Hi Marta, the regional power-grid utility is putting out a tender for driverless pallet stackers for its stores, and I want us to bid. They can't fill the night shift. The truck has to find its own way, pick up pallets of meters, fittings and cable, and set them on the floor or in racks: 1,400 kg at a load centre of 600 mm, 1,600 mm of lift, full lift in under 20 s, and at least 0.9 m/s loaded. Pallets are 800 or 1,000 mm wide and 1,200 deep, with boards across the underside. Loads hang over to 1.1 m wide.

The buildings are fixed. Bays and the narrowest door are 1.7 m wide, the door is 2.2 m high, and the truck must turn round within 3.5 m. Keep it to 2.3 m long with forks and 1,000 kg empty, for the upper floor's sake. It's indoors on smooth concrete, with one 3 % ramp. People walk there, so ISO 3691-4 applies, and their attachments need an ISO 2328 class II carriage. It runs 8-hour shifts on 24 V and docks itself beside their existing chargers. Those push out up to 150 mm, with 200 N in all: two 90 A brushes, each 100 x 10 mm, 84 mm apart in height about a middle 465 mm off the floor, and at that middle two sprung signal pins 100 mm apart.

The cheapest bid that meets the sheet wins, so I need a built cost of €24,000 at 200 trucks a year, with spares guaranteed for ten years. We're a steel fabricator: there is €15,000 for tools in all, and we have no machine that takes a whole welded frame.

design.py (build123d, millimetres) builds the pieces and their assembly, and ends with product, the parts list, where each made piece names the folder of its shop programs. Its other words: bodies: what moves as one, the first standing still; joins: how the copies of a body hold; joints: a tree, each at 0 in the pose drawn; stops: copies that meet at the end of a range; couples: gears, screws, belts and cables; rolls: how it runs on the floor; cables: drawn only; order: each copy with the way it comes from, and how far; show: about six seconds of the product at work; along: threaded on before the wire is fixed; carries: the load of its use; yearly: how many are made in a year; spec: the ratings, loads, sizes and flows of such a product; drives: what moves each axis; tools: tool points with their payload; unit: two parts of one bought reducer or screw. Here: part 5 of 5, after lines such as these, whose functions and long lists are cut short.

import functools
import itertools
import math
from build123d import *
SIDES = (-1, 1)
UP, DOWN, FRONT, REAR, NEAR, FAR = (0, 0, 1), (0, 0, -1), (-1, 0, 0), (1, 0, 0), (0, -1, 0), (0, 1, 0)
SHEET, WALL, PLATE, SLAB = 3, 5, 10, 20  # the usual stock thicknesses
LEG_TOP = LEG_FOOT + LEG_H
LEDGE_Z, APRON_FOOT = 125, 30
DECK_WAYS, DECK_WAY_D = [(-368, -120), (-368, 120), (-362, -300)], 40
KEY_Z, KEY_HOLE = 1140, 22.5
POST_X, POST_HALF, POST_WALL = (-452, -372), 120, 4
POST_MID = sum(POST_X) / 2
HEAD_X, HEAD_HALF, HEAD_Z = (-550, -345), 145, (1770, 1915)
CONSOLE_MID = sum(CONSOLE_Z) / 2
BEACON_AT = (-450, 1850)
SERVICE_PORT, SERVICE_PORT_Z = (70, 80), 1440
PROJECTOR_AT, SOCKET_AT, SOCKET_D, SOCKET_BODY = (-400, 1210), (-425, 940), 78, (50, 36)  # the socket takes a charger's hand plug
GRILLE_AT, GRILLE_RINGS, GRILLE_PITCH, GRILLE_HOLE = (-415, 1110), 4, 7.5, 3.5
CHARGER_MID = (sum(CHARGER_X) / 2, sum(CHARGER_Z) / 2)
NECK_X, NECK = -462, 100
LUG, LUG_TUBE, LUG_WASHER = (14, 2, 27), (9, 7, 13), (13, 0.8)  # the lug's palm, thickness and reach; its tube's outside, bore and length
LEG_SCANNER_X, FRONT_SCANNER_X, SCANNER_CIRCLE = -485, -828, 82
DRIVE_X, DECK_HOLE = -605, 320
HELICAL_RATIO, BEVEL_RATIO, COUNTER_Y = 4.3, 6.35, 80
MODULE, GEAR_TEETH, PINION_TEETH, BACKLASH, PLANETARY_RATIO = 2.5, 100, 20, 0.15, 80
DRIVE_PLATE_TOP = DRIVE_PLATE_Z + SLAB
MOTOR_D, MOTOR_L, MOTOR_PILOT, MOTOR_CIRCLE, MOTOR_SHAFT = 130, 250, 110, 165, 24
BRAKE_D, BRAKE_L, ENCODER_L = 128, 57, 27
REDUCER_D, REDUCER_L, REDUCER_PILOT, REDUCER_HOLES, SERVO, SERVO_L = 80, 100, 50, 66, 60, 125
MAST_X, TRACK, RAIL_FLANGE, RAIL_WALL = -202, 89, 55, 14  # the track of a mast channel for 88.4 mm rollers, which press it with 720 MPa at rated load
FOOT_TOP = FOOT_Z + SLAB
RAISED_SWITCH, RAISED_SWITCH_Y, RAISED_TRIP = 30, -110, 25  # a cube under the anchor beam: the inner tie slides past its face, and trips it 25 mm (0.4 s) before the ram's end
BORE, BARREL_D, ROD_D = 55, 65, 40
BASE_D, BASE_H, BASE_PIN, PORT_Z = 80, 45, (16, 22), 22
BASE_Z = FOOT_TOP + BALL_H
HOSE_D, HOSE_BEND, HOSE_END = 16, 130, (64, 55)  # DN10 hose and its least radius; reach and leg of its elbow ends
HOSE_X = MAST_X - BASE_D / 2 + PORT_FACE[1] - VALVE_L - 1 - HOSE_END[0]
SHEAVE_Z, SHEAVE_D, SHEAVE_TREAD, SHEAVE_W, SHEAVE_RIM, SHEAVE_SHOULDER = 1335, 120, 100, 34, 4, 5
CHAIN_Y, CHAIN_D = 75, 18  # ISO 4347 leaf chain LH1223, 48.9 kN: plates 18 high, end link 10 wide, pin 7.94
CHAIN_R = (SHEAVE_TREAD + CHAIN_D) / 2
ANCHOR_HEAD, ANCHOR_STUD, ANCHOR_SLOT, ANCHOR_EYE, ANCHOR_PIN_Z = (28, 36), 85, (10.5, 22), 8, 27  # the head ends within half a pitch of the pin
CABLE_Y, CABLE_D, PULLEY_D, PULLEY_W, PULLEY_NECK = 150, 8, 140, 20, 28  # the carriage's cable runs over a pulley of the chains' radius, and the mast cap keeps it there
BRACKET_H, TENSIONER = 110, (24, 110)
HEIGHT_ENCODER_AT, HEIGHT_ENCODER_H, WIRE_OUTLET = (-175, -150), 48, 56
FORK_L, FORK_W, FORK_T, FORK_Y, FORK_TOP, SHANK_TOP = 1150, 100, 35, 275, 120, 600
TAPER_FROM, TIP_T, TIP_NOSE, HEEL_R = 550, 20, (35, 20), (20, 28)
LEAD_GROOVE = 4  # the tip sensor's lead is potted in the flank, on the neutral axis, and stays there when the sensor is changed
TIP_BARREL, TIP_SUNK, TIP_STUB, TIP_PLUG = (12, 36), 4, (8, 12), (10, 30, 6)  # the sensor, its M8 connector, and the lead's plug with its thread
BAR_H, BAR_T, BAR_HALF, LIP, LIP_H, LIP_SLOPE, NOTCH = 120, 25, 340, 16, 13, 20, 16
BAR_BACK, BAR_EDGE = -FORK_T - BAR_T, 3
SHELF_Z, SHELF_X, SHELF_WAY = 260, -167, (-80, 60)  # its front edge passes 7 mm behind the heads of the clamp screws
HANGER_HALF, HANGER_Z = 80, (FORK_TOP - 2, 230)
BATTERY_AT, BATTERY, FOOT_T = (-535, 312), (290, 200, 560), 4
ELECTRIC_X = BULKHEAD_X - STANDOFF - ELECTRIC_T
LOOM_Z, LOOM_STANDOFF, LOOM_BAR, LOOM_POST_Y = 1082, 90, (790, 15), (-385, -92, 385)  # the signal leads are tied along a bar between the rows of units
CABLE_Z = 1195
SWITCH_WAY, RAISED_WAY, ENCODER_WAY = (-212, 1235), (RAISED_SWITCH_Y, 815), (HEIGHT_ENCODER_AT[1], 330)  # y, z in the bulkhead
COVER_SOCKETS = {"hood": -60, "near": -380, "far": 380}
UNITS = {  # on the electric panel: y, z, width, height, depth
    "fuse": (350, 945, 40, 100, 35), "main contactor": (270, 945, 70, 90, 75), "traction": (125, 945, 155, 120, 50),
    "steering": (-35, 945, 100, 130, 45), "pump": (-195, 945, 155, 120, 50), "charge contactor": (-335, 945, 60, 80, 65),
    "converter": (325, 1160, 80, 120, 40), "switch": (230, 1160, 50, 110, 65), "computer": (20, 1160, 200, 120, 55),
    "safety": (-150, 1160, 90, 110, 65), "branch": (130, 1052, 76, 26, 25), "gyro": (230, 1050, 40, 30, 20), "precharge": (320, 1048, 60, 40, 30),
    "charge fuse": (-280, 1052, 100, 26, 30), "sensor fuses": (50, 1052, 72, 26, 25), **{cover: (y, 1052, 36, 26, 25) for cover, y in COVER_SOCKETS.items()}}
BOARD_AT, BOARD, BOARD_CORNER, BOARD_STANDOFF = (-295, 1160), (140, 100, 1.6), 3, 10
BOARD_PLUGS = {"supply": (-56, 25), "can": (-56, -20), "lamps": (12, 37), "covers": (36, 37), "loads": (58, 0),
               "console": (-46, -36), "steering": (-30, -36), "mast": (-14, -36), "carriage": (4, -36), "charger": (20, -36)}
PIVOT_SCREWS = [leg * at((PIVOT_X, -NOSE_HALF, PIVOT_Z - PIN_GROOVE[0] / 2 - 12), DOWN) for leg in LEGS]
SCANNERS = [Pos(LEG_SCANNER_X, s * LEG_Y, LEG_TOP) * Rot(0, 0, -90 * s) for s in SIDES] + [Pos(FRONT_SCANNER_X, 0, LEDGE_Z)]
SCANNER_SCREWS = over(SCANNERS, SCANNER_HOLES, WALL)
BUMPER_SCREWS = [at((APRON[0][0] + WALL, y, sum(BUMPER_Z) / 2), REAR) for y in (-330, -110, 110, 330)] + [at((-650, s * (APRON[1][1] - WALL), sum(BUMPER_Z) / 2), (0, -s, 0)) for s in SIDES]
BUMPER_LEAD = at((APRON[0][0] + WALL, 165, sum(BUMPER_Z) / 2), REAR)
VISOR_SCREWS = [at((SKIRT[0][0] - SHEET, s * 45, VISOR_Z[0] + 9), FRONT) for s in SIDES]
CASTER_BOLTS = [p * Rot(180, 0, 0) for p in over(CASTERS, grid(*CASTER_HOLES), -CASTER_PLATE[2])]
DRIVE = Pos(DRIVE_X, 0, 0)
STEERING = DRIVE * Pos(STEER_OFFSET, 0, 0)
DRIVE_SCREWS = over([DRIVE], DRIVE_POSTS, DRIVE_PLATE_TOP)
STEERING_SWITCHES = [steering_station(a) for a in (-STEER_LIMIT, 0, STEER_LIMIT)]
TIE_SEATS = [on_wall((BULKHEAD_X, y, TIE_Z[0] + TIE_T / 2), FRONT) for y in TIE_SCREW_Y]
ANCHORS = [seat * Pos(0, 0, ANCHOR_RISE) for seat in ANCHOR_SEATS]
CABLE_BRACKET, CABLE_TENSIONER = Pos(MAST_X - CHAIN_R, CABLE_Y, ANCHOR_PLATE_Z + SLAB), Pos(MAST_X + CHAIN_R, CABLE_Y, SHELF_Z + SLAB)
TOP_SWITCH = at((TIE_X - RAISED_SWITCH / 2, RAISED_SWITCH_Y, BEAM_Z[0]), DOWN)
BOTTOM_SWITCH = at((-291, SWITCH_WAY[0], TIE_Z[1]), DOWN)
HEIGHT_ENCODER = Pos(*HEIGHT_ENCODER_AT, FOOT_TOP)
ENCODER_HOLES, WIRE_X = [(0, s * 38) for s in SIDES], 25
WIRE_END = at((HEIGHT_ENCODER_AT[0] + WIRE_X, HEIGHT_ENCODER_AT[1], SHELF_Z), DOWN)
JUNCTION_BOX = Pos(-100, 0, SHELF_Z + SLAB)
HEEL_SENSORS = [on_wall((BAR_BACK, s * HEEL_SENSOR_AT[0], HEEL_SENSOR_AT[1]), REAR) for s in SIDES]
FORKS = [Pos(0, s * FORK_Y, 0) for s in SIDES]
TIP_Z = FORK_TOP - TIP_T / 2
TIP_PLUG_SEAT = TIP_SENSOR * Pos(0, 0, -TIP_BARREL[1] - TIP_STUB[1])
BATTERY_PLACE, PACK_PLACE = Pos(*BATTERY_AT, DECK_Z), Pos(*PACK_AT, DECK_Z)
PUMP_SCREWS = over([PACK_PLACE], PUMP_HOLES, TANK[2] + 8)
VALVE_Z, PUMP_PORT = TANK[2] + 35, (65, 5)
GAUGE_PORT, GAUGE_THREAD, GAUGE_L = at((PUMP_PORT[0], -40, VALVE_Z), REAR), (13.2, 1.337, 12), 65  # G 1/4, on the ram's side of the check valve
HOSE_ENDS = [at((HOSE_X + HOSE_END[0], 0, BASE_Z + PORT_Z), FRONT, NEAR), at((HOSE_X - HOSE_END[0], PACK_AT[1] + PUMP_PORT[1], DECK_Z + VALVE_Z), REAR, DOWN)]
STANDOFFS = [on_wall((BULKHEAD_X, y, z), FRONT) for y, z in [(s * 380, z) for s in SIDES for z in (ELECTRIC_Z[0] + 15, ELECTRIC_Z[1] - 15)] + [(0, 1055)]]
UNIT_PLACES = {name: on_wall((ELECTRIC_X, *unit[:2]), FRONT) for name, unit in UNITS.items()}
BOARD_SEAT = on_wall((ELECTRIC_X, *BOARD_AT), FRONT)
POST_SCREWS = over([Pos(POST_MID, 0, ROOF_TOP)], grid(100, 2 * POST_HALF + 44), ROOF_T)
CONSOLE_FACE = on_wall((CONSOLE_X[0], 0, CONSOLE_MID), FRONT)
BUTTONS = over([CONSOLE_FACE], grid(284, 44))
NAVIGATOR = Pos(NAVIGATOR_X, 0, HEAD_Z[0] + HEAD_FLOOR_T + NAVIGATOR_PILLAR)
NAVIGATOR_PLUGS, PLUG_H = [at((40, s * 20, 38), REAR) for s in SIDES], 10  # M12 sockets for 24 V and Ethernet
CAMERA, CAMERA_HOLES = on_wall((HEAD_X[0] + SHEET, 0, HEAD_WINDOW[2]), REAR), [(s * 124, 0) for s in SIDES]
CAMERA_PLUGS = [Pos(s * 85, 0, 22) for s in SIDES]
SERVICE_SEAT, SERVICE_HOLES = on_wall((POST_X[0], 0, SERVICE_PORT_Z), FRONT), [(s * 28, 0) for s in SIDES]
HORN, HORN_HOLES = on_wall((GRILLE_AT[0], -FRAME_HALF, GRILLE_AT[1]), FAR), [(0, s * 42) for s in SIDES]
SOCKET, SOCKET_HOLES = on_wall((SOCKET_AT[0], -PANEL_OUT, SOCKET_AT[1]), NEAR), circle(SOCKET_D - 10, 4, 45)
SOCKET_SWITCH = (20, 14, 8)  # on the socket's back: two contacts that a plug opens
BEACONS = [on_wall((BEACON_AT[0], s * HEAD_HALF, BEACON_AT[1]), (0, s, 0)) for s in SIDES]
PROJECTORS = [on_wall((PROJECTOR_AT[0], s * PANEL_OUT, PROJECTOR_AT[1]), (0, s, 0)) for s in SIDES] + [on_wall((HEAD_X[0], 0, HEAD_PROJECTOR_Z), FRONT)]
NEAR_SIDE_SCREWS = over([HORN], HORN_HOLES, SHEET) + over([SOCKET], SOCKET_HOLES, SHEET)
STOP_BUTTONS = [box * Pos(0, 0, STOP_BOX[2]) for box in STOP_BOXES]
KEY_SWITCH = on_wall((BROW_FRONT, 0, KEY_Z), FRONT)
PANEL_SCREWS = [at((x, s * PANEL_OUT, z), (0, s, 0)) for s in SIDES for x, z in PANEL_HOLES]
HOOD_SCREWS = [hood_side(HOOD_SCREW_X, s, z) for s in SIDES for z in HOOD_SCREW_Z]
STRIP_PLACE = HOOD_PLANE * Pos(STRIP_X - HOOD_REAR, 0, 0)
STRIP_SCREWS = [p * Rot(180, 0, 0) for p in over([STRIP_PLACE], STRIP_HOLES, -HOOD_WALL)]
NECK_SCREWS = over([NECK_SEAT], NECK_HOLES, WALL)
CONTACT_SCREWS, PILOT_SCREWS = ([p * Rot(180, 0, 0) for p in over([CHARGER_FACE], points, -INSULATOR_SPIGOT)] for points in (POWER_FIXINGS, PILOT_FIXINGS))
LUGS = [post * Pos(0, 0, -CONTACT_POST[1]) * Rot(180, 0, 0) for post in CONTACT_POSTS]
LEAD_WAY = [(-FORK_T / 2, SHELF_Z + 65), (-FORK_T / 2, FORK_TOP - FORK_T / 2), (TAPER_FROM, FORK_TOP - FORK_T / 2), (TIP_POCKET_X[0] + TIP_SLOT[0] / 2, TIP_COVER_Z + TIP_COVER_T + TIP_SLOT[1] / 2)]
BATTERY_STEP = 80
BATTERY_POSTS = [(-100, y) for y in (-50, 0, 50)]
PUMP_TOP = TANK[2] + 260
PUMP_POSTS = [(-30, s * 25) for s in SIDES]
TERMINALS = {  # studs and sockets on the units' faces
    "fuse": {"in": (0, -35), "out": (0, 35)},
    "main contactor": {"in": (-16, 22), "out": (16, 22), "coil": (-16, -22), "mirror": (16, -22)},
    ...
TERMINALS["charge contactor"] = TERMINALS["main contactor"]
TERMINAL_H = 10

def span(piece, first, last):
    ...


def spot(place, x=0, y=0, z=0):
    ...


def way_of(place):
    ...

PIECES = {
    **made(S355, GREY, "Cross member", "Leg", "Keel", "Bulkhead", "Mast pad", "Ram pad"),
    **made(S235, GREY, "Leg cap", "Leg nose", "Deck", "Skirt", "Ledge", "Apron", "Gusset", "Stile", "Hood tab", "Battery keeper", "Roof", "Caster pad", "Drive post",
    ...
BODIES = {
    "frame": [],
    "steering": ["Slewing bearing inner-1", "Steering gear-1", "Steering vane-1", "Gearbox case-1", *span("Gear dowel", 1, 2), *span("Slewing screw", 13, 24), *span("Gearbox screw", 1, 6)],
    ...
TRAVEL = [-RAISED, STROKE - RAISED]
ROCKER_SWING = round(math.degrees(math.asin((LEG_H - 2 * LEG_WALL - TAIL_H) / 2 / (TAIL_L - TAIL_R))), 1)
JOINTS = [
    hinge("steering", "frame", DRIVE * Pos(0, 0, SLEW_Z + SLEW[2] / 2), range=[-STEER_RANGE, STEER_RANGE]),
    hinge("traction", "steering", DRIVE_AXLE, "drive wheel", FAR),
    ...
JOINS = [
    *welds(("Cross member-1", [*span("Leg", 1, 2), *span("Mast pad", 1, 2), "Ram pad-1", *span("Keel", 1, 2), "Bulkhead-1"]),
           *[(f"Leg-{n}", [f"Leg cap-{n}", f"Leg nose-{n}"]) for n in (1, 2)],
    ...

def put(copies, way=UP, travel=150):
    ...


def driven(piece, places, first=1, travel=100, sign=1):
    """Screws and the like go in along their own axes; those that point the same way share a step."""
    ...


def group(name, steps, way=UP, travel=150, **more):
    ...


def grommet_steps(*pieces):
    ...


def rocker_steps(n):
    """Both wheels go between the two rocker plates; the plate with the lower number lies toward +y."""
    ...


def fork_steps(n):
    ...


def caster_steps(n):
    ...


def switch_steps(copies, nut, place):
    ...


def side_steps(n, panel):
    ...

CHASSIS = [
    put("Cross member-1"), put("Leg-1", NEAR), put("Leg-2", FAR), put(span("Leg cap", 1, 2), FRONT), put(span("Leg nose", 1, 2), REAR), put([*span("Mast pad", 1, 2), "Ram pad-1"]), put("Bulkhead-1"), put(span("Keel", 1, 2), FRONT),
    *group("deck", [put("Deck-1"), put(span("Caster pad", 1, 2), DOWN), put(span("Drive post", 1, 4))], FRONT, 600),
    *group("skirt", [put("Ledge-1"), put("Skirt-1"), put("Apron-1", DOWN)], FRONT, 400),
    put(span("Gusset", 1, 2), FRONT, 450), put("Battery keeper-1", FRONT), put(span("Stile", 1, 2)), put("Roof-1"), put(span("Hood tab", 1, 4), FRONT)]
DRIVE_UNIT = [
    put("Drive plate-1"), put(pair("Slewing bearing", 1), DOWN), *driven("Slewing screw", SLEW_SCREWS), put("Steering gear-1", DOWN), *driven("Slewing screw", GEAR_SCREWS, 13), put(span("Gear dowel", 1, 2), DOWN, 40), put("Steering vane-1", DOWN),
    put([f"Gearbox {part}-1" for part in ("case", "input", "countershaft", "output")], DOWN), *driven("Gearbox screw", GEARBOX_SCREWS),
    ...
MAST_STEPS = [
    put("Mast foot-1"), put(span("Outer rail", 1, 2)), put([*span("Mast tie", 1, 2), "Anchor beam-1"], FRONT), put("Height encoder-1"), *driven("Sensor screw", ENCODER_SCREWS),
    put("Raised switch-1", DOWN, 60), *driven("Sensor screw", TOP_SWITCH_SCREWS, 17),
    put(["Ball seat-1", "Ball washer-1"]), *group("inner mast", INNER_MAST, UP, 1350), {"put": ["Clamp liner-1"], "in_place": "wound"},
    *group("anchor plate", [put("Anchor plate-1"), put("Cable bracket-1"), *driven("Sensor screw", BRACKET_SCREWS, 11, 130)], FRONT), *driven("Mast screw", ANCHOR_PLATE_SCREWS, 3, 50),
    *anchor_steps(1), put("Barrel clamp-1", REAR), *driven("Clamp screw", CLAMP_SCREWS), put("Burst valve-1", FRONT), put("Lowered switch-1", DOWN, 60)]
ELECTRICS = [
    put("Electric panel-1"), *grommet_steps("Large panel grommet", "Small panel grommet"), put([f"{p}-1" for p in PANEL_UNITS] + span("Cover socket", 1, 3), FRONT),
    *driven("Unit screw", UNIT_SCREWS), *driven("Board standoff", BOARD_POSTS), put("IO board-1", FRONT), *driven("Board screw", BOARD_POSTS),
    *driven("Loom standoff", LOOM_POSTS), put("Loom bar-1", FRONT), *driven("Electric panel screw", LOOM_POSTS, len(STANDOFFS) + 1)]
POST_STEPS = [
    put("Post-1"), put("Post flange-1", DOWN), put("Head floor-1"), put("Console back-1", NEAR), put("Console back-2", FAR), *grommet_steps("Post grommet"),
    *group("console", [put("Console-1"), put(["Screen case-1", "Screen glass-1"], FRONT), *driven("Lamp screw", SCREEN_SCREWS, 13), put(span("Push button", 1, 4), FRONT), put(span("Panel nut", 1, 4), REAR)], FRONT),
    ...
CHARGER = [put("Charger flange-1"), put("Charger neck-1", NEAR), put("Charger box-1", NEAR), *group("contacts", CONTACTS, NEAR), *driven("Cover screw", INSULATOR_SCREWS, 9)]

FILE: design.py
ORDER = [
    *CHASSIS, *grommet_steps("Hose grommet", "Lead grommet", "Deck grommet", "Keel grommet"), *rocker_steps(1), *rocker_steps(2), *driven("Pivot screw", PIVOT_SCREWS), put("Bumper-1", FRONT, 400), *driven("Bumper screw", BUMPER_SCREWS, 1, 30),
    *caster_steps(1), *caster_steps(2), *driven("Caster bolt", CASTER_BOLTS, 1, 30),
    put(span("Safety scanner", 1, 2)), put("Safety scanner-3", FRONT), *driven("Scanner screw", SCANNER_SCREWS, 1, 300), put("Visor-1", FRONT), *driven("Trim screw", VISOR_SCREWS),
    *group("drive unit", DRIVE_UNIT, UP, 400, path=[[0, 0, 400], [-500, 0, 0]]), *driven("Drive plate screw", DRIVE_SCREWS),
    *group("mast", MAST_STEPS, REAR, 400), *[{**put(span(piece, first, first + 2), UP, 60), "path": [[0, 0, 60], [0, s * 200, 0]]} for piece in ("Mast washer", "Mast bolt") for s, first in zip(SIDES, (1, 4))],
    put(span("Tie shim", 1, 4), UP, 60), *driven("Tie washer", TIE_SEATS, 1, 30), *driven("Tie screw", TIE_SEATS, 1, 40), {**put("Hose end-1", FRONT, 80), "path": [[-80, 0, 0], [0, 0, -300]]},
    *fork_steps(1), *fork_steps(2),
    put(span("Fork lock screw", 1, 2)), *group("power pack", [put("Oil tank-1"), put("Pump motor-1"), *driven("Pump screw", PUMP_SCREWS, 1, 300), put("Pressure sensor-1", REAR, 40), put("Hose end-2", REAR, 40)], FRONT, 500),
    put("Battery-1", FRONT, 500), {**put(span("Foot screw", 1, 6)), "path": [[0, 0, 700], [-600, 0, 0]]},
    *driven("Panel standoff", STANDOFFS), *group("electrics", ELECTRICS, FRONT, 400), *driven("Electric panel screw", STANDOFFS),
    *group("post", POST_STEPS), *driven("Post screw", POST_SCREWS, 1, 30),
    *group("near side", [*side_steps(1, "Near panel-1"), put("Horn-1", FAR, 40), put("Charge socket-1", NEAR, 60), *driven("Lamp screw", NEAR_SIDE_SCREWS, 19, 40),
                         *group("charger", CHARGER, NEAR), *driven("Charger screw", NECK_SCREWS, 1, 20), put(span("Charger nut", 1, 4), FAR, 20)], NEAR, path=[[0, -200, 0], [0, 0, 200], [0, -400, 0]]),
    *group("far side", side_steps(2, "Far panel-1"), FAR, path=[[0, 200, 0], [0, 0, 200], [0, 400, 0]]), *driven("Panel screw", PANEL_SCREWS, 1, 20),
    *group("hood", [put("Hood-1"), put("Light strip-1", way_of(STRIP_PLACE)), *driven("Trim screw", STRIP_SCREWS, 3), *switch_steps("Key switch-1", 7, KEY_SWITCH)], FRONT, 500),
    *[step for piece in ("Hood sleeve", "Hood cushion", "Hood washer", "Hood screw") for step in driven(piece, HOOD_SCREWS)]]


def cable(diameter, finish, *corners, body="frame", radius=None):
    """A run from corner to corner, bent at radius, or else at four diameters, where there is room; a corner may name its own body."""
    bodies = [c[0] if isinstance(c[0], str) else body for c in corners]
    points = [Vector(*(c[1] if isinstance(c[0], str) else c)) for c in corners]
    ways = [(b - a).normalized() for a, b in zip(points, points[1:])]
    room = [(b - a).length * (0.95 if k in (0, len(ways) - 1) else 0.48) for k, (a, b) in enumerate(zip(points, points[1:]))]
    through = [(bodies[0], points[0], ways[0])]
    for k in range(1, len(ways)):
        cut = min((radius or 4 * diameter) * math.tan(math.radians(ways[k - 1].get_angle(ways[k])) / 2) + 1, room[k - 1], room[k])
        through += [(bodies[k], points[k] - ways[k - 1] * cut, ways[k - 1]), (bodies[k], points[k] + ways[k] * cut, ways[k])]
    through.append((bodies[-1], points[-1], ways[-1]))
    return {"d": diameter, "finish": finish, "through": [[b, [round(v, 1) for v in p], [round(v, 3) for v in w]] for b, p, w in through]}


def over_the_top(diameter, finish, y, start, end):
    """A chain or cable that rises from the outer mast, turns with the inner mast and comes down to the carriage."""
    return {"d": diameter, "finish": finish, "through": [
        *start, ["inner mast", [MAST_X - CHAIN_R, y, SHEAVE_Z], UP], ["inner mast", [MAST_X, y, SHEAVE_Z + CHAIN_R], REAR], ["inner mast", [MAST_X + CHAIN_R, y, SHEAVE_Z], DOWN], ["carriage", end, DOWN]]}


def lead(name, terminal, lane):
    """From a terminal on the electric panel out to its lane, so far in front of the panel."""
    if name == "board":
        end = spot(BOARD_SEAT, *BOARD_PLUGS[terminal], BOARD_STANDOFF + BOARD[2])
    else:
        end = spot(UNIT_PLACES[name], *TERMINALS[name][terminal], UNITS[name][4] + TERMINAL_H)
    return [end, [ELECTRIC_X - lane, *end[1:]]]


def jumper(diameter, finish, a, b, lane):
    return cable(diameter, finish, *lead(*a, lane), *lead(*b, lane)[::-1])


LOOM = itertools.cycle([(LOOM_STANDOFF + 14 + 5 * layer, LOOM_Z + 5 * row) for layer in range(7) for row in range(-1, 4)])  # lanes and heights in the tied bundle


def tied(a, y):
    """From a terminal to the loom bar, and along it to y."""
    lane, z = next(LOOM)
    start, out = lead(*a, lane)
    along = [(out[0], out[1], z)] if abs(y - out[1]) > 30 else []
    return [start, out, *along, (out[0], y, z)]


def linked(diameter, finish, a, b):
    """From terminal to terminal by the loom bar."""
    end = lead(*b, 0)[0]
    way = tied(a, end[1])
    return cable(diameter, finish, *way, (way[-1][0], *end[1:]), end)


def leaving(a, y, z):
    """Along the loom bar, then up or down to z."""
    way = tied(a, y)
    return [*way, (way[-1][0], y, z)]


def dropped(diameter, finish, a, lane, end, above):
    """From the panel to a point that is entered from above; without a lane it goes by the loom bar."""
    return cable(diameter, finish, *(lead(*a, lane) if lane else leaving(a, end[1], above + 60)), (*end[:2], above), end)


def from_below(a, x, y):
    """From the panel down the bulkhead toward the deck."""
    return [*leaving(a, y, 815), (x, y, 765)]


def up_the_post(a, y, x=POST_MID):
    return [*leaving(a, y, 1228), (x, y, 1258)]


def to_screen(diameter, a, y):
    aside = 35  # the leads rise off the middle, which leaves room for their turn at the loom bar
    return cable(diameter, SIGNAL, *up_the_post(a, y - aside), (POST_MID, y, CONSOLE_MID), spot(CONSOLE_FACE, -y, 0, -30))


def to_navigator(diameter, finish, a, side):
    end = spot(NAVIGATOR * NAVIGATOR_PLUGS[side > 0], z=PLUG_H)
    return cable(diameter, finish, *up_the_post(a, end[1], -398), (-398, *end[1:]), end)


def to_camera(diameter, finish, a, side, x):
    end = spot(CAMERA * CAMERA_PLUGS[side > 0], z=PLUG_H)
    return cable(diameter, finish, *up_the_post(a, side * 70, x), (x, side * 70, 1820), (-470, *end[1:]), end)


def service_loop(cover, lane, low, *rest):
    """From a cover's socket down a hanging loop, long enough to lift the cover away and pull its plug."""
    start, out = lead(cover, "plug", lane)
    return cable(3, SIGNAL, start, out, (*out[:2], low), (rest[0][0], rest[0][1], low), *rest)


def fork_leads(side):
    """Heel and tip sensors to the junction box; the tip's lead lies in the fork's groove, has a plug at each end, and is cut for the widest spread."""
    middle, level, behind = side * FORK_Y, SHELF_Z + 50, BAR_BACK + BAR_T / 2
    flank, (slot, low) = middle + (FORK_W - LEAD_GROOVE) / 2, LEAD_WAY[-1]
    way, eye = (SHELF_WAY[0], side * SHELF_WAY[1]), HEEL_SENSORS[side > 0]
    outside, (shank, _) = middle + FORK_W / 2 + 10, LEAD_WAY[0]
    return [cable(3, SIGNAL, spot(JUNCTION_BOX, 20, side * 28, 30), (*way, level), (*way, HANGER_Z[1]), spot(eye, z=-28), spot(eye), body="carriage"),
            cable(3, SIGNAL, spot(JUNCTION_BOX, 37, side * 15, 30), (behind, side * 15, level), (behind, outside, level), (shank, outside, level), (shank, flank, level - 30),
                  *[(x, flank, z) for x, z in LEAD_WAY[1:3]], (slot - 25, flank, low), (slot, flank, low), (slot, middle + 25, low), (slot, middle, TIP_Z),
                  spot(FORKS[side > 0] * TIP_PLUG_SEAT, z=TIP_PLUG[2] - TIP_PLUG[1]), body="carriage", radius=HEEL_R[0] + LEAD_GROOVE / 2)]


RED, BLUE, MOTOR, SIGNAL, CAN, NET = "red rubber", "blue rubber", "orange rubber", "black rubber", "violet rubber", "green rubber"
BATTERY_PLUGS = [spot(BATTERY_PLACE, x, y, BATTERY[2] - BATTERY_STEP + 20) for x, y in BATTERY_POSTS]
BOX_TOP, SERVO_TOP, BRAKE_TOP = DRIVE_PLATE_TOP + MOTOR_L - 15, DRIVE_PLATE_TOP + REDUCER_L + SERVO_L, DRIVE_PLATE_TOP + MOTOR_L + BRAKE_L
LUG_ENDS, CLEAR_Y = [spot(lug, LUG[2], 0, LUG_TUBE[0] / 2) for lug in LUGS], -405
SOCKET_LEADS = [spot(SOCKET, -SOCKET_BODY[0] / 2 + 2, s * 9, -24) for s in SIDES]
SOCKET_PILOT = spot(SOCKET, -SOCKET_SWITCH[0] / 2, 0, -SOCKET_BODY[1] - SOCKET_SWITCH[2] / 2)
GAUGE_END = spot(PACK_PLACE * GAUGE_PORT, z=GAUGE_L)
CONTROLLERS = ("traction", "steering", "pump")
# Rails
#   Battery bus, 24 V, 180 Ah pack with its isolator: 300 A fuse, then the 400 A main contactor, in 35 mm2. The IO board first fills the controllers' capacitors
#   through the precharge unit; then the safety controller closes the contactor, and checks its mirror contact each time that it opens.
#     Traction motor, 122 A rated and 300 A peak: traction controller, three 25 mm2 phases.
#     Steering motor, 20 A rated and 60 A peak: 40 A branch fuse, steering controller, one 3 x 4 mm2 cable.
#     Pump motor, 130 A: pump controller, two 25 mm2 leads.
#     Brake, 1.25 A: the traction controller lifts it, through a contact of the safety controller; either of them sets it.
#   Charging, 90 A in 25 mm2: the two copper bars, charge contactor, 125 A fuse, main fuse. The charger itself feeds that contactor's coil across the two pilots,
#   so the bars are dead until it docks, and a flat or switched-off truck charges too. The hand socket goes straight to the 125 A fuse;
#   a plug in it opens two contacts, and the safety controller then keeps the torque off and the brake set, as it does for a broken lead or a panel that is unplugged.
#   Logic rail, 24 V, 10 A: 15 A branch fuse, then the isolated converter, which the key switches; it feeds computer, network switch, safety controller,
#   IO board and the logic of the three controllers, which so stay awake while the contactor is open.
#     Navigation scanner (8 W), obstacle camera (5 W) and screen (6 W): a 2 A sensor fuse and a two-core lead up the post for each, beside its data lead.
#     Safety controller: in come both stop buttons, the bumper, three scanners, the reset button, and speed, steering angle and lift height, each on two channels
#       from its encoder; the encoders' other leads go to the controllers. It picks the scanners' fields by speed, direction and angle, and holds the truck to 1 m/s, and to 0.3 m/s
#       forks first or with the forks over 300 mm. It allows 1.3 m/s only while both channels of the pressure sensor read 10 to 25 bar: empty forks give 16.5 bar,
#       each 100 kg adds 8, and a mast on its stop or a broken lead counts as laden. The computer asks over Ethernet for the short pallet and docking fields, which it gets only under 0.3 m/s.
#       A scanner's trip is a braked stop, then torque off and brake, with the contactor left in. A stop button, the bumper or overspeed takes the torque off
#       all three controllers, drops contactor and brake, and breaks the lead of the lowering valve; so does a load that sinks unasked.
#     IO board, 5 A fuse, a plug for each module: lowering valve (0.8 A), precharge unit, horn, strip, turn lamps and projectors; it lights and reads three console buttons,
#       and reads the five proximity switches, the charge contactor's auxiliary contact and, through the carriage's cable, the four fork sensors.
#     CAN: IO board and height encoder at the terminated ends, computer, the three controllers and battery between. Ethernet: computer, safety controller,
# navigation scanner, obstacle camera and service port.
CABLES = [
    *[over_the_top(CHAIN_D, "blackened steel", s * CHAIN_Y, [["frame", spot(ANCHORS[n], z=ANCHOR_PIN_Z + 4), UP]], spot(ANCHORS[n + 2], z=ANCHOR_PIN_Z + 4)) for n, s in enumerate(SIDES)],  # leaf chains
    over_the_top(CABLE_D, SIGNAL, CABLE_Y, cable(CABLE_D, SIGNAL, *leaving(("board", "carriage"), CABLE_Y, CABLE_Z), (MAST_X - CHAIN_R, CABLE_Y, CABLE_Z), spot(CABLE_BRACKET, z=BRACKET_H))["through"],
                 spot(CABLE_TENSIONER, z=TENSIONER[1])),  # reeling cable, 6 x 0.5 mm2
    cable(CABLE_D, SIGNAL, spot(CABLE_TENSIONER, TENSIONER[0] / 2, 0, 30), spot(JUNCTION_BOX, 5, CABLE_Y, 30), spot(JUNCTION_BOX, 5, 28, 30), body="carriage"),
    *fork_leads(-1), *fork_leads(1),
    {"d": 1, "finish": "steel", "through": [["frame", spot(HEIGHT_ENCODER, WIRE_X, 0, WIRE_OUTLET), UP], ["carriage", spot(WIRE_END, z=8), UP]]},  # draw wire
    cable(HOSE_D, "black rubber", spot(HOSE_ENDS[0], HOSE_END[1], 0, HOSE_END[0]), (HOSE_X, DECK_WAYS[2][1], BASE_Z + PORT_Z), spot(HOSE_ENDS[1], HOSE_END[1], 0, HOSE_END[0]), radius=HOSE_BEND),
    # battery bus
    dropped(11, RED, ("fuse", "in"), 110, BATTERY_PLUGS[2], 910),
    dropped(11, BLUE, ("traction", "minus"), 150, BATTERY_PLUGS[0], 900),
    jumper(11, RED, ("fuse", "out"), ("main contactor", "in"), 122),
    jumper(11, RED, ("main contactor", "out"), ("traction", "plus"), 122),
    jumper(4, RED, ("main contactor", "in"), ("precharge", "in"), 102),
    jumper(4, RED, ("precharge", "out"), ("main contactor", "out"), 102),
    jumper(9, RED, ("traction", "plus"), ("pump", "plus"), 150),
    jumper(7, RED, ("traction", "plus"), ("branch", "bus"), 130),
    jumper(5, RED, ("branch", "steering"), ("steering", "plus"), 120),
    jumper(9, BLUE, ("traction", "minus"), ("pump", "minus"), 100),
    jumper(5, BLUE, ("pump", "minus"), ("steering", "minus"), 85),
    *[dropped(9, MOTOR, ("traction", phase), 130, (DRIVE_X + dx, 82, BOX_TOP), 780) for phase, dx in (("U", -20), ("V", 0), ("W", 20))],
    dropped(9, MOTOR, ("steering", "motor"), 120, spot(STEERING, 0, 12, SERVO_TOP), 720),
    *[dropped(9, finish, ("pump", phase), 110, spot(PACK_PLACE, *post, PUMP_TOP + 14), 910) for finish, phase, post in zip((RED, BLUE), "VU", PUMP_POSTS)],
    # charging
    cable(9, RED, LUG_ENDS[1], (NECK_X - 12, *LUG_ENDS[1][1:]), (NECK_X - 12, -555, 482), (NECK_X - 12, CLEAR_Y, 482), (NECK_X - 50, CLEAR_Y, 850), (ELECTRIC_X - 145, -375, 890), *lead("charge contactor", "out", 145)[::-1]),
    cable(9, BLUE, LUG_ENDS[0], (NECK_X + 12, *LUG_ENDS[0][1:]), (NECK_X + 12, -555, 448), (NECK_X + 12, CLEAR_Y, 448), (NECK_X + 12, CLEAR_Y, 820), (ELECTRIC_X - 100, -200, 860), *lead("pump", "minus", 115)[::-1]),
    *[cable(3, SIGNAL, spot(screw, z=5), spot(screw, z=22), (NECK_X - 28 + 2 * s, -585, CHARGER_MID[1]), (NECK_X - 28 + 2 * s, CLEAR_Y, CHARGER_MID[1]), (NECK_X - 28 + 2 * s, CLEAR_Y, 880), *lead("charge contactor", "coil", 110 - 2 * s)[::-1])
      for s, screw in zip(SIDES, PILOT_SCREWS[1::2])],
    *[cable(9, finish, start, (ELECTRIC_X - lane, *start[1:]), *lead(*end, lane)[::-1]) for finish, start, end, lane in zip((BLUE, RED), SOCKET_LEADS, (("pump", "minus"), ("charge fuse", "in")), (170, 160))],
    jumper(9, RED, ("charge contactor", "in"), ("charge fuse", "in"), 120),
    cable(9, RED, *lead("charge fuse", "out", 165), (ELECTRIC_X - 165, 0, 1030), *lead("fuse", "out", 165)[::-1]),
    linked(3, SIGNAL, ("charge contactor", "mirror"), ("board", "charger")),
    # logic rail and buses
    jumper(7, RED, ("fuse", "out"), ("branch", "live"), 140),
    linked(5, RED, ("branch", "logic"), ("converter", "in")),
    linked(5, BLUE, ("traction", "minus"), ("converter", "in")),

    *[linked(4, SIGNAL, ("converter", "out"), (name, "supply")) for name in ("switch", "computer", "safety", "board")],
    *[linked(4, SIGNAL, ("converter", "out"), (name, "control")) for name in CONTROLLERS],
    *[linked(4, CAN, a, b) for a, b in ((("board", "can"), ("computer", "io")), (("computer", "can"), ("traction", "can")), (("traction", "can"), ("steering", "can")), (("steering", "can"), ("pump", "can")))],
    dropped(5, CAN, ("traction", "can"), 175, BATTERY_PLUGS[1], 960),
    linked(4, NET, ("switch", "computer"), ("computer", "net")),
    linked(3, SIGNAL, ("gyro", "plug"), ("computer", "gyro")),
    linked(3, SIGNAL, ("board", "loads"), ("precharge", "control")),
    dropped(5, SIGNAL, ("traction", "signal"), 200, (DRIVE_X, 12, BRAKE_TOP + ENCODER_L), 800),
    dropped(5, SIGNAL, ("steering", "signal"), 120, spot(STEERING, 10, -12, SERVO_TOP), 720),
    *[cable(5, finish, *from_below(a, -365, ENCODER_WAY[0] + dy), (-365, ENCODER_WAY[0] + dy, ENCODER_WAY[1]), (-300, ENCODER_WAY[0] + dy, ENCODER_WAY[1]), (-300, ENCODER_WAY[0] + dy, FOOT_TOP + 25), spot(HEIGHT_ENCODER, -40, dy, 25))
      for finish, a, dy in ((CAN, ("pump", "can"), -4), (SIGNAL, ("safety", "height"), 4))],
    # safety
    linked(4, NET, ("switch", "safety"), ("safety", "net")),
    dropped(5, SIGNAL, ("safety", "speed"), None, (DRIVE_X, -12, BRAKE_TOP + ENCODER_L), 780),
    dropped(5, SIGNAL, ("safety", "angle"), None, spot(STEERING, -10, -12, SERVO_TOP), 720),
    *[linked(4, SIGNAL, ("safety", "out"), to) for to in (("main contactor", "coil"), *[(name, "control") for name in CONTROLLERS])],
    linked(3, SIGNAL, ("safety", "mirror"), ("main contactor", "mirror")),
    linked(4, SIGNAL, ("traction", "brake"), ("safety", "brake")),
    dropped(4, SIGNAL, ("safety", "brake"), None, (DRIVE_X, -50, BRAKE_TOP), 780),
    linked(4, SIGNAL, ("board", "loads"), ("safety", "valve")),
    cable(4, SIGNAL, *leaving(("safety", "valve"), -225, 900), spot(PACK_PLACE, -146, 40, VALVE_Z + 270), spot(PACK_PLACE, -146, 40, VALVE_Z + 12), spot(PACK_PLACE, -120, 40, VALVE_Z + 12)),
    *[cable(5, SIGNAL, *from_below(("safety", end), -374, s * 128), (-374, s * 128, 200), (-410, s * 260, 190), (-395, s * 350, 70), (-395, s * 540, 70), (LEG_SCANNER_X, s * 590, LEG_TOP + 25), spot(scanner, 48, 0, 25))
      for s, end, scanner in zip(SIDES, ("near", "far"), SCANNERS)],
    cable(5, SIGNAL, *from_below(("safety", "front"), -372, 112), (-372, 112, 215), (-450, 172, 215), (-740, 172, 180), (-764, 40, LEDGE_Z + 25), spot(SCANNERS[2], 64, 0, 25), spot(SCANNERS[2], 48, 0, 25)),
    cable(4, SIGNAL, *from_below(("safety", "edge"), -362, 124), (-362, 124, 150), (-450, 182, 150), (-720, 182, 100), spot(BUMPER_LEAD, z=60), spot(BUMPER_LEAD, z=-WALL)),
    # switches of steering and mast
    *[cable(3, SIGNAL, *leaving(("board", "steering"), -150 + 5 * k, 900), spot(DRIVE * switch, z=400), spot(DRIVE * switch, z=18)) for k, switch in enumerate(STEERING_SWITCHES)],
    *[cable(3, SIGNAL, *leaving(("board", "mast"), *way), (switch.position.X, *way), spot(switch, z=tail))
      for way, switch, tail in ((RAISED_WAY, TOP_SWITCH, RAISED_SWITCH), (SWITCH_WAY, BOTTOM_SWITCH, 18))],
    # hood and side panels, each on a socket of its own
    *[linked(4, SIGNAL, ("board", "covers"), (cover, "loom")) for cover in COVER_SOCKETS],
    *[linked(4, SIGNAL, a, (cover, "loom")) for cover, a in zip(COVER_SOCKETS, (("converter", "key"), ("safety", "stops"), ("safety", "stops")))],
    service_loop("hood", 160, 760, (-690, -70, KEY_Z), spot(KEY_SWITCH, z=-110), spot(KEY_SWITCH, z=-42)),
    service_loop("hood", 165, 755, (-680, -80, KEY_Z), spot(STRIP_PLACE, z=-100), spot(STRIP_PLACE)),
    *[service_loop(cover, 130, 880, spot(button, z=-110), spot(button, z=-41)) for cover, button in zip(("near", "far"), STOP_BUTTONS)],
    *[service_loop(cover, 140, 890, (-570, s * 385, PROJECTOR_AT[1]), spot(lamp, z=-44), spot(lamp)) for s, cover, lamp in zip(SIDES, ("near", "far"), PROJECTORS)],
    service_loop("near", 150, 900, (-560, -380, GRILLE_AT[1]), spot(HORN, z=46), spot(HORN, z=26)),
    # post
    to_screen(6, ("computer", "screen"), 3),
    to_navigator(6, NET, ("switch", "scanner"), 1),
    to_camera(5, NET, ("switch", "camera"), 1, POST_MID),
    cable(5, NET, *up_the_post(("switch", "service"), 10, -402), (-402, 10, SERVICE_PORT_Z), spot(SERVICE_SEAT, z=-20)),
    *[cable(3, SIGNAL, *up_the_post(a, 10 * k - 65, POST_X[0] + 24), (POST_X[0] + 24, 10 * k - 65, CONSOLE_MID + 4 * (k % 2) - 2), (POST_X[0] + 24, button.position.Y, CONSOLE_MID + 4 * (k % 2) - 2), spot(button, z=-62), spot(button, z=-42))
      for k, (a, button) in enumerate(zip([("board", "console")] * 3 + [("safety", "reset")], BUTTONS))],
    *[cable(3, SIGNAL, *up_the_post(("board", "lamps"), s * 60), (POST_MID, s * 60, BEACON_AT[1]), spot(lamp, z=-40), spot(lamp)) for s, lamp in zip(SIDES, BEACONS)],
    cable(3, SIGNAL, *up_the_post(("board", "lamps"), -70), (POST_MID, -70, 1805), (HEAD_X[0] + 18, -70, 1805), spot(PROJECTORS[2], z=-18), spot(PROJECTORS[2])),
    # 24 V for the post's sensors and screen
    linked(4, SIGNAL, ("converter", "out"), ("sensor fuses", "in")),
    to_navigator(4, SIGNAL, ("sensor fuses", "scanner"), -1),
    to_camera(4, SIGNAL, ("sensor fuses", "camera"), -1, -400),
    to_screen(4, ("sensor fuses", "screen"), -4),
    # load signal and charging interlock, each on two channels
    cable(4, SIGNAL, *leaving(("safety", "load"), GAUGE_END[1] + 10, 865), (GAUGE_END[0] + 30, GAUGE_END[1], 800), (GAUGE_END[0] + 30, *GAUGE_END[1:]), GAUGE_END),
    linked(4, SIGNAL, ("safety", "charge"), ("near", "loom")),
    service_loop("near", 120, 870, (SOCKET_PILOT[0] - 30, *SOCKET_PILOT[1:]), SOCKET_PILOT),
]

RAM_AREA = math.pi * BORE**2 / 4
product = {
    "name": "Driverless straddle pallet stacker",
    "yearly": 200,
    "pieces": PIECES,
    "bodies": BODIES,
    "joins": JOINS,
    "joints": JOINTS,
    # The mast foot under the inner rails and the ram's upper end stop the lift. The chains tie the carriage to the ram, and its cheeks would meet mast foot or mast cap only OVER_TRAVEL further on.
    "stops": [{"joint": "mast stage", "at": TRAVEL[0], "between": ["Inner rail-1", "Mast foot-1"]}, {"joint": "mast stage", "at": TRAVEL[1], "between": ["Piston-1", "Cylinder gland-1"]},
              *[{"joint": f"rocker {n}", "at": s * ROCKER_SWING, "between": [f"Rocker-{2 * n - 1}", f"Leg-{n}"]} for n in (1, 2) for s in SIDES]],
    "couples": [
        {"follows": "fork lift", "drive": "mast stage", "ratio": 1, "cable": True},
        {"follows": "steering pinion", "drive": "steering", "ratio": -GEAR_TEETH / PINION_TEETH, "between": ["Steering pinion-1", "Steering gear-1"]},
        {"follows": "steering rotor", "drive": "steering pinion", "ratio": PLANETARY_RATIO, "between": ["Steering rotor-1", "Steering reducer output-1"], "unit": True},
        {"follows": "countershaft", "drive": "traction", "ratio": BEVEL_RATIO, "between": ["Gearbox countershaft-1", "Gearbox output-1"], "unit": True},
        {"follows": "traction rotor", "drive": "countershaft", "ratio": -HELICAL_RATIO, "between": ["Gearbox input-1", "Gearbox countershaft-1"], "unit": True}],
    "drives": [
        {"joint": "traction", "by": ["Traction stator-1", "Traction rotor-1"], "rated": 200, "peak": 500, "speed": 650, "brake": True, "with": "steering"},
        {"joint": "steering", "by": ["Steering stator-1", "Steering rotor-1"], "rated": 430, "peak": 600, "speed": 45},
        {"joint": "mast stage", "by": ["Cylinder barrel-1", "Piston rod-1"], "rated": round(15 * RAM_AREA), "peak": round(16 * RAM_AREA), "speed": 58, "brake": True}],
    "tools": [{"on": "Fork-1", "at": [600, 0, FORK_TOP], "payload_kg": 1400}],
    "rolls": {"along": REAR, "driven_by": "traction",
              "wheels": [["traction", "Drive tyre-1"], *[[f"load wheel {n}", f"Load tyre-{n}"] for n in range(1, 5)], *[[f"caster wheel {n}", f"Caster wheel-{n}"] for n in (1, 2)]]},
    "carries": [{"on": ["Fork-1", "Fork-2"], "newtons": 13700}],
    "cables": CABLES,
    "order": ORDER,
    "show": [{"move": {"traction": 400}, "seconds": 1.2}, {"move": {"mast stage": 760}, "seconds": 1.8}, {"light": True, "seconds": 0.3}, {"move": {"mast stage": 100}, "seconds": 1.2},
             {"move": {"traction": 0}, "seconds": 1.2}, {"move": {"steering": 90}, "seconds": 0.7}, {"move": {"steering": -45}, "seconds": 0.8}],
    "spec": {"size": [2058, 1500, 1960], "grams": 890000, "volts": 24, "run_hours": 8, "loads": [{"in": "Cylinder barrel-1", "bar": 160}]},
}
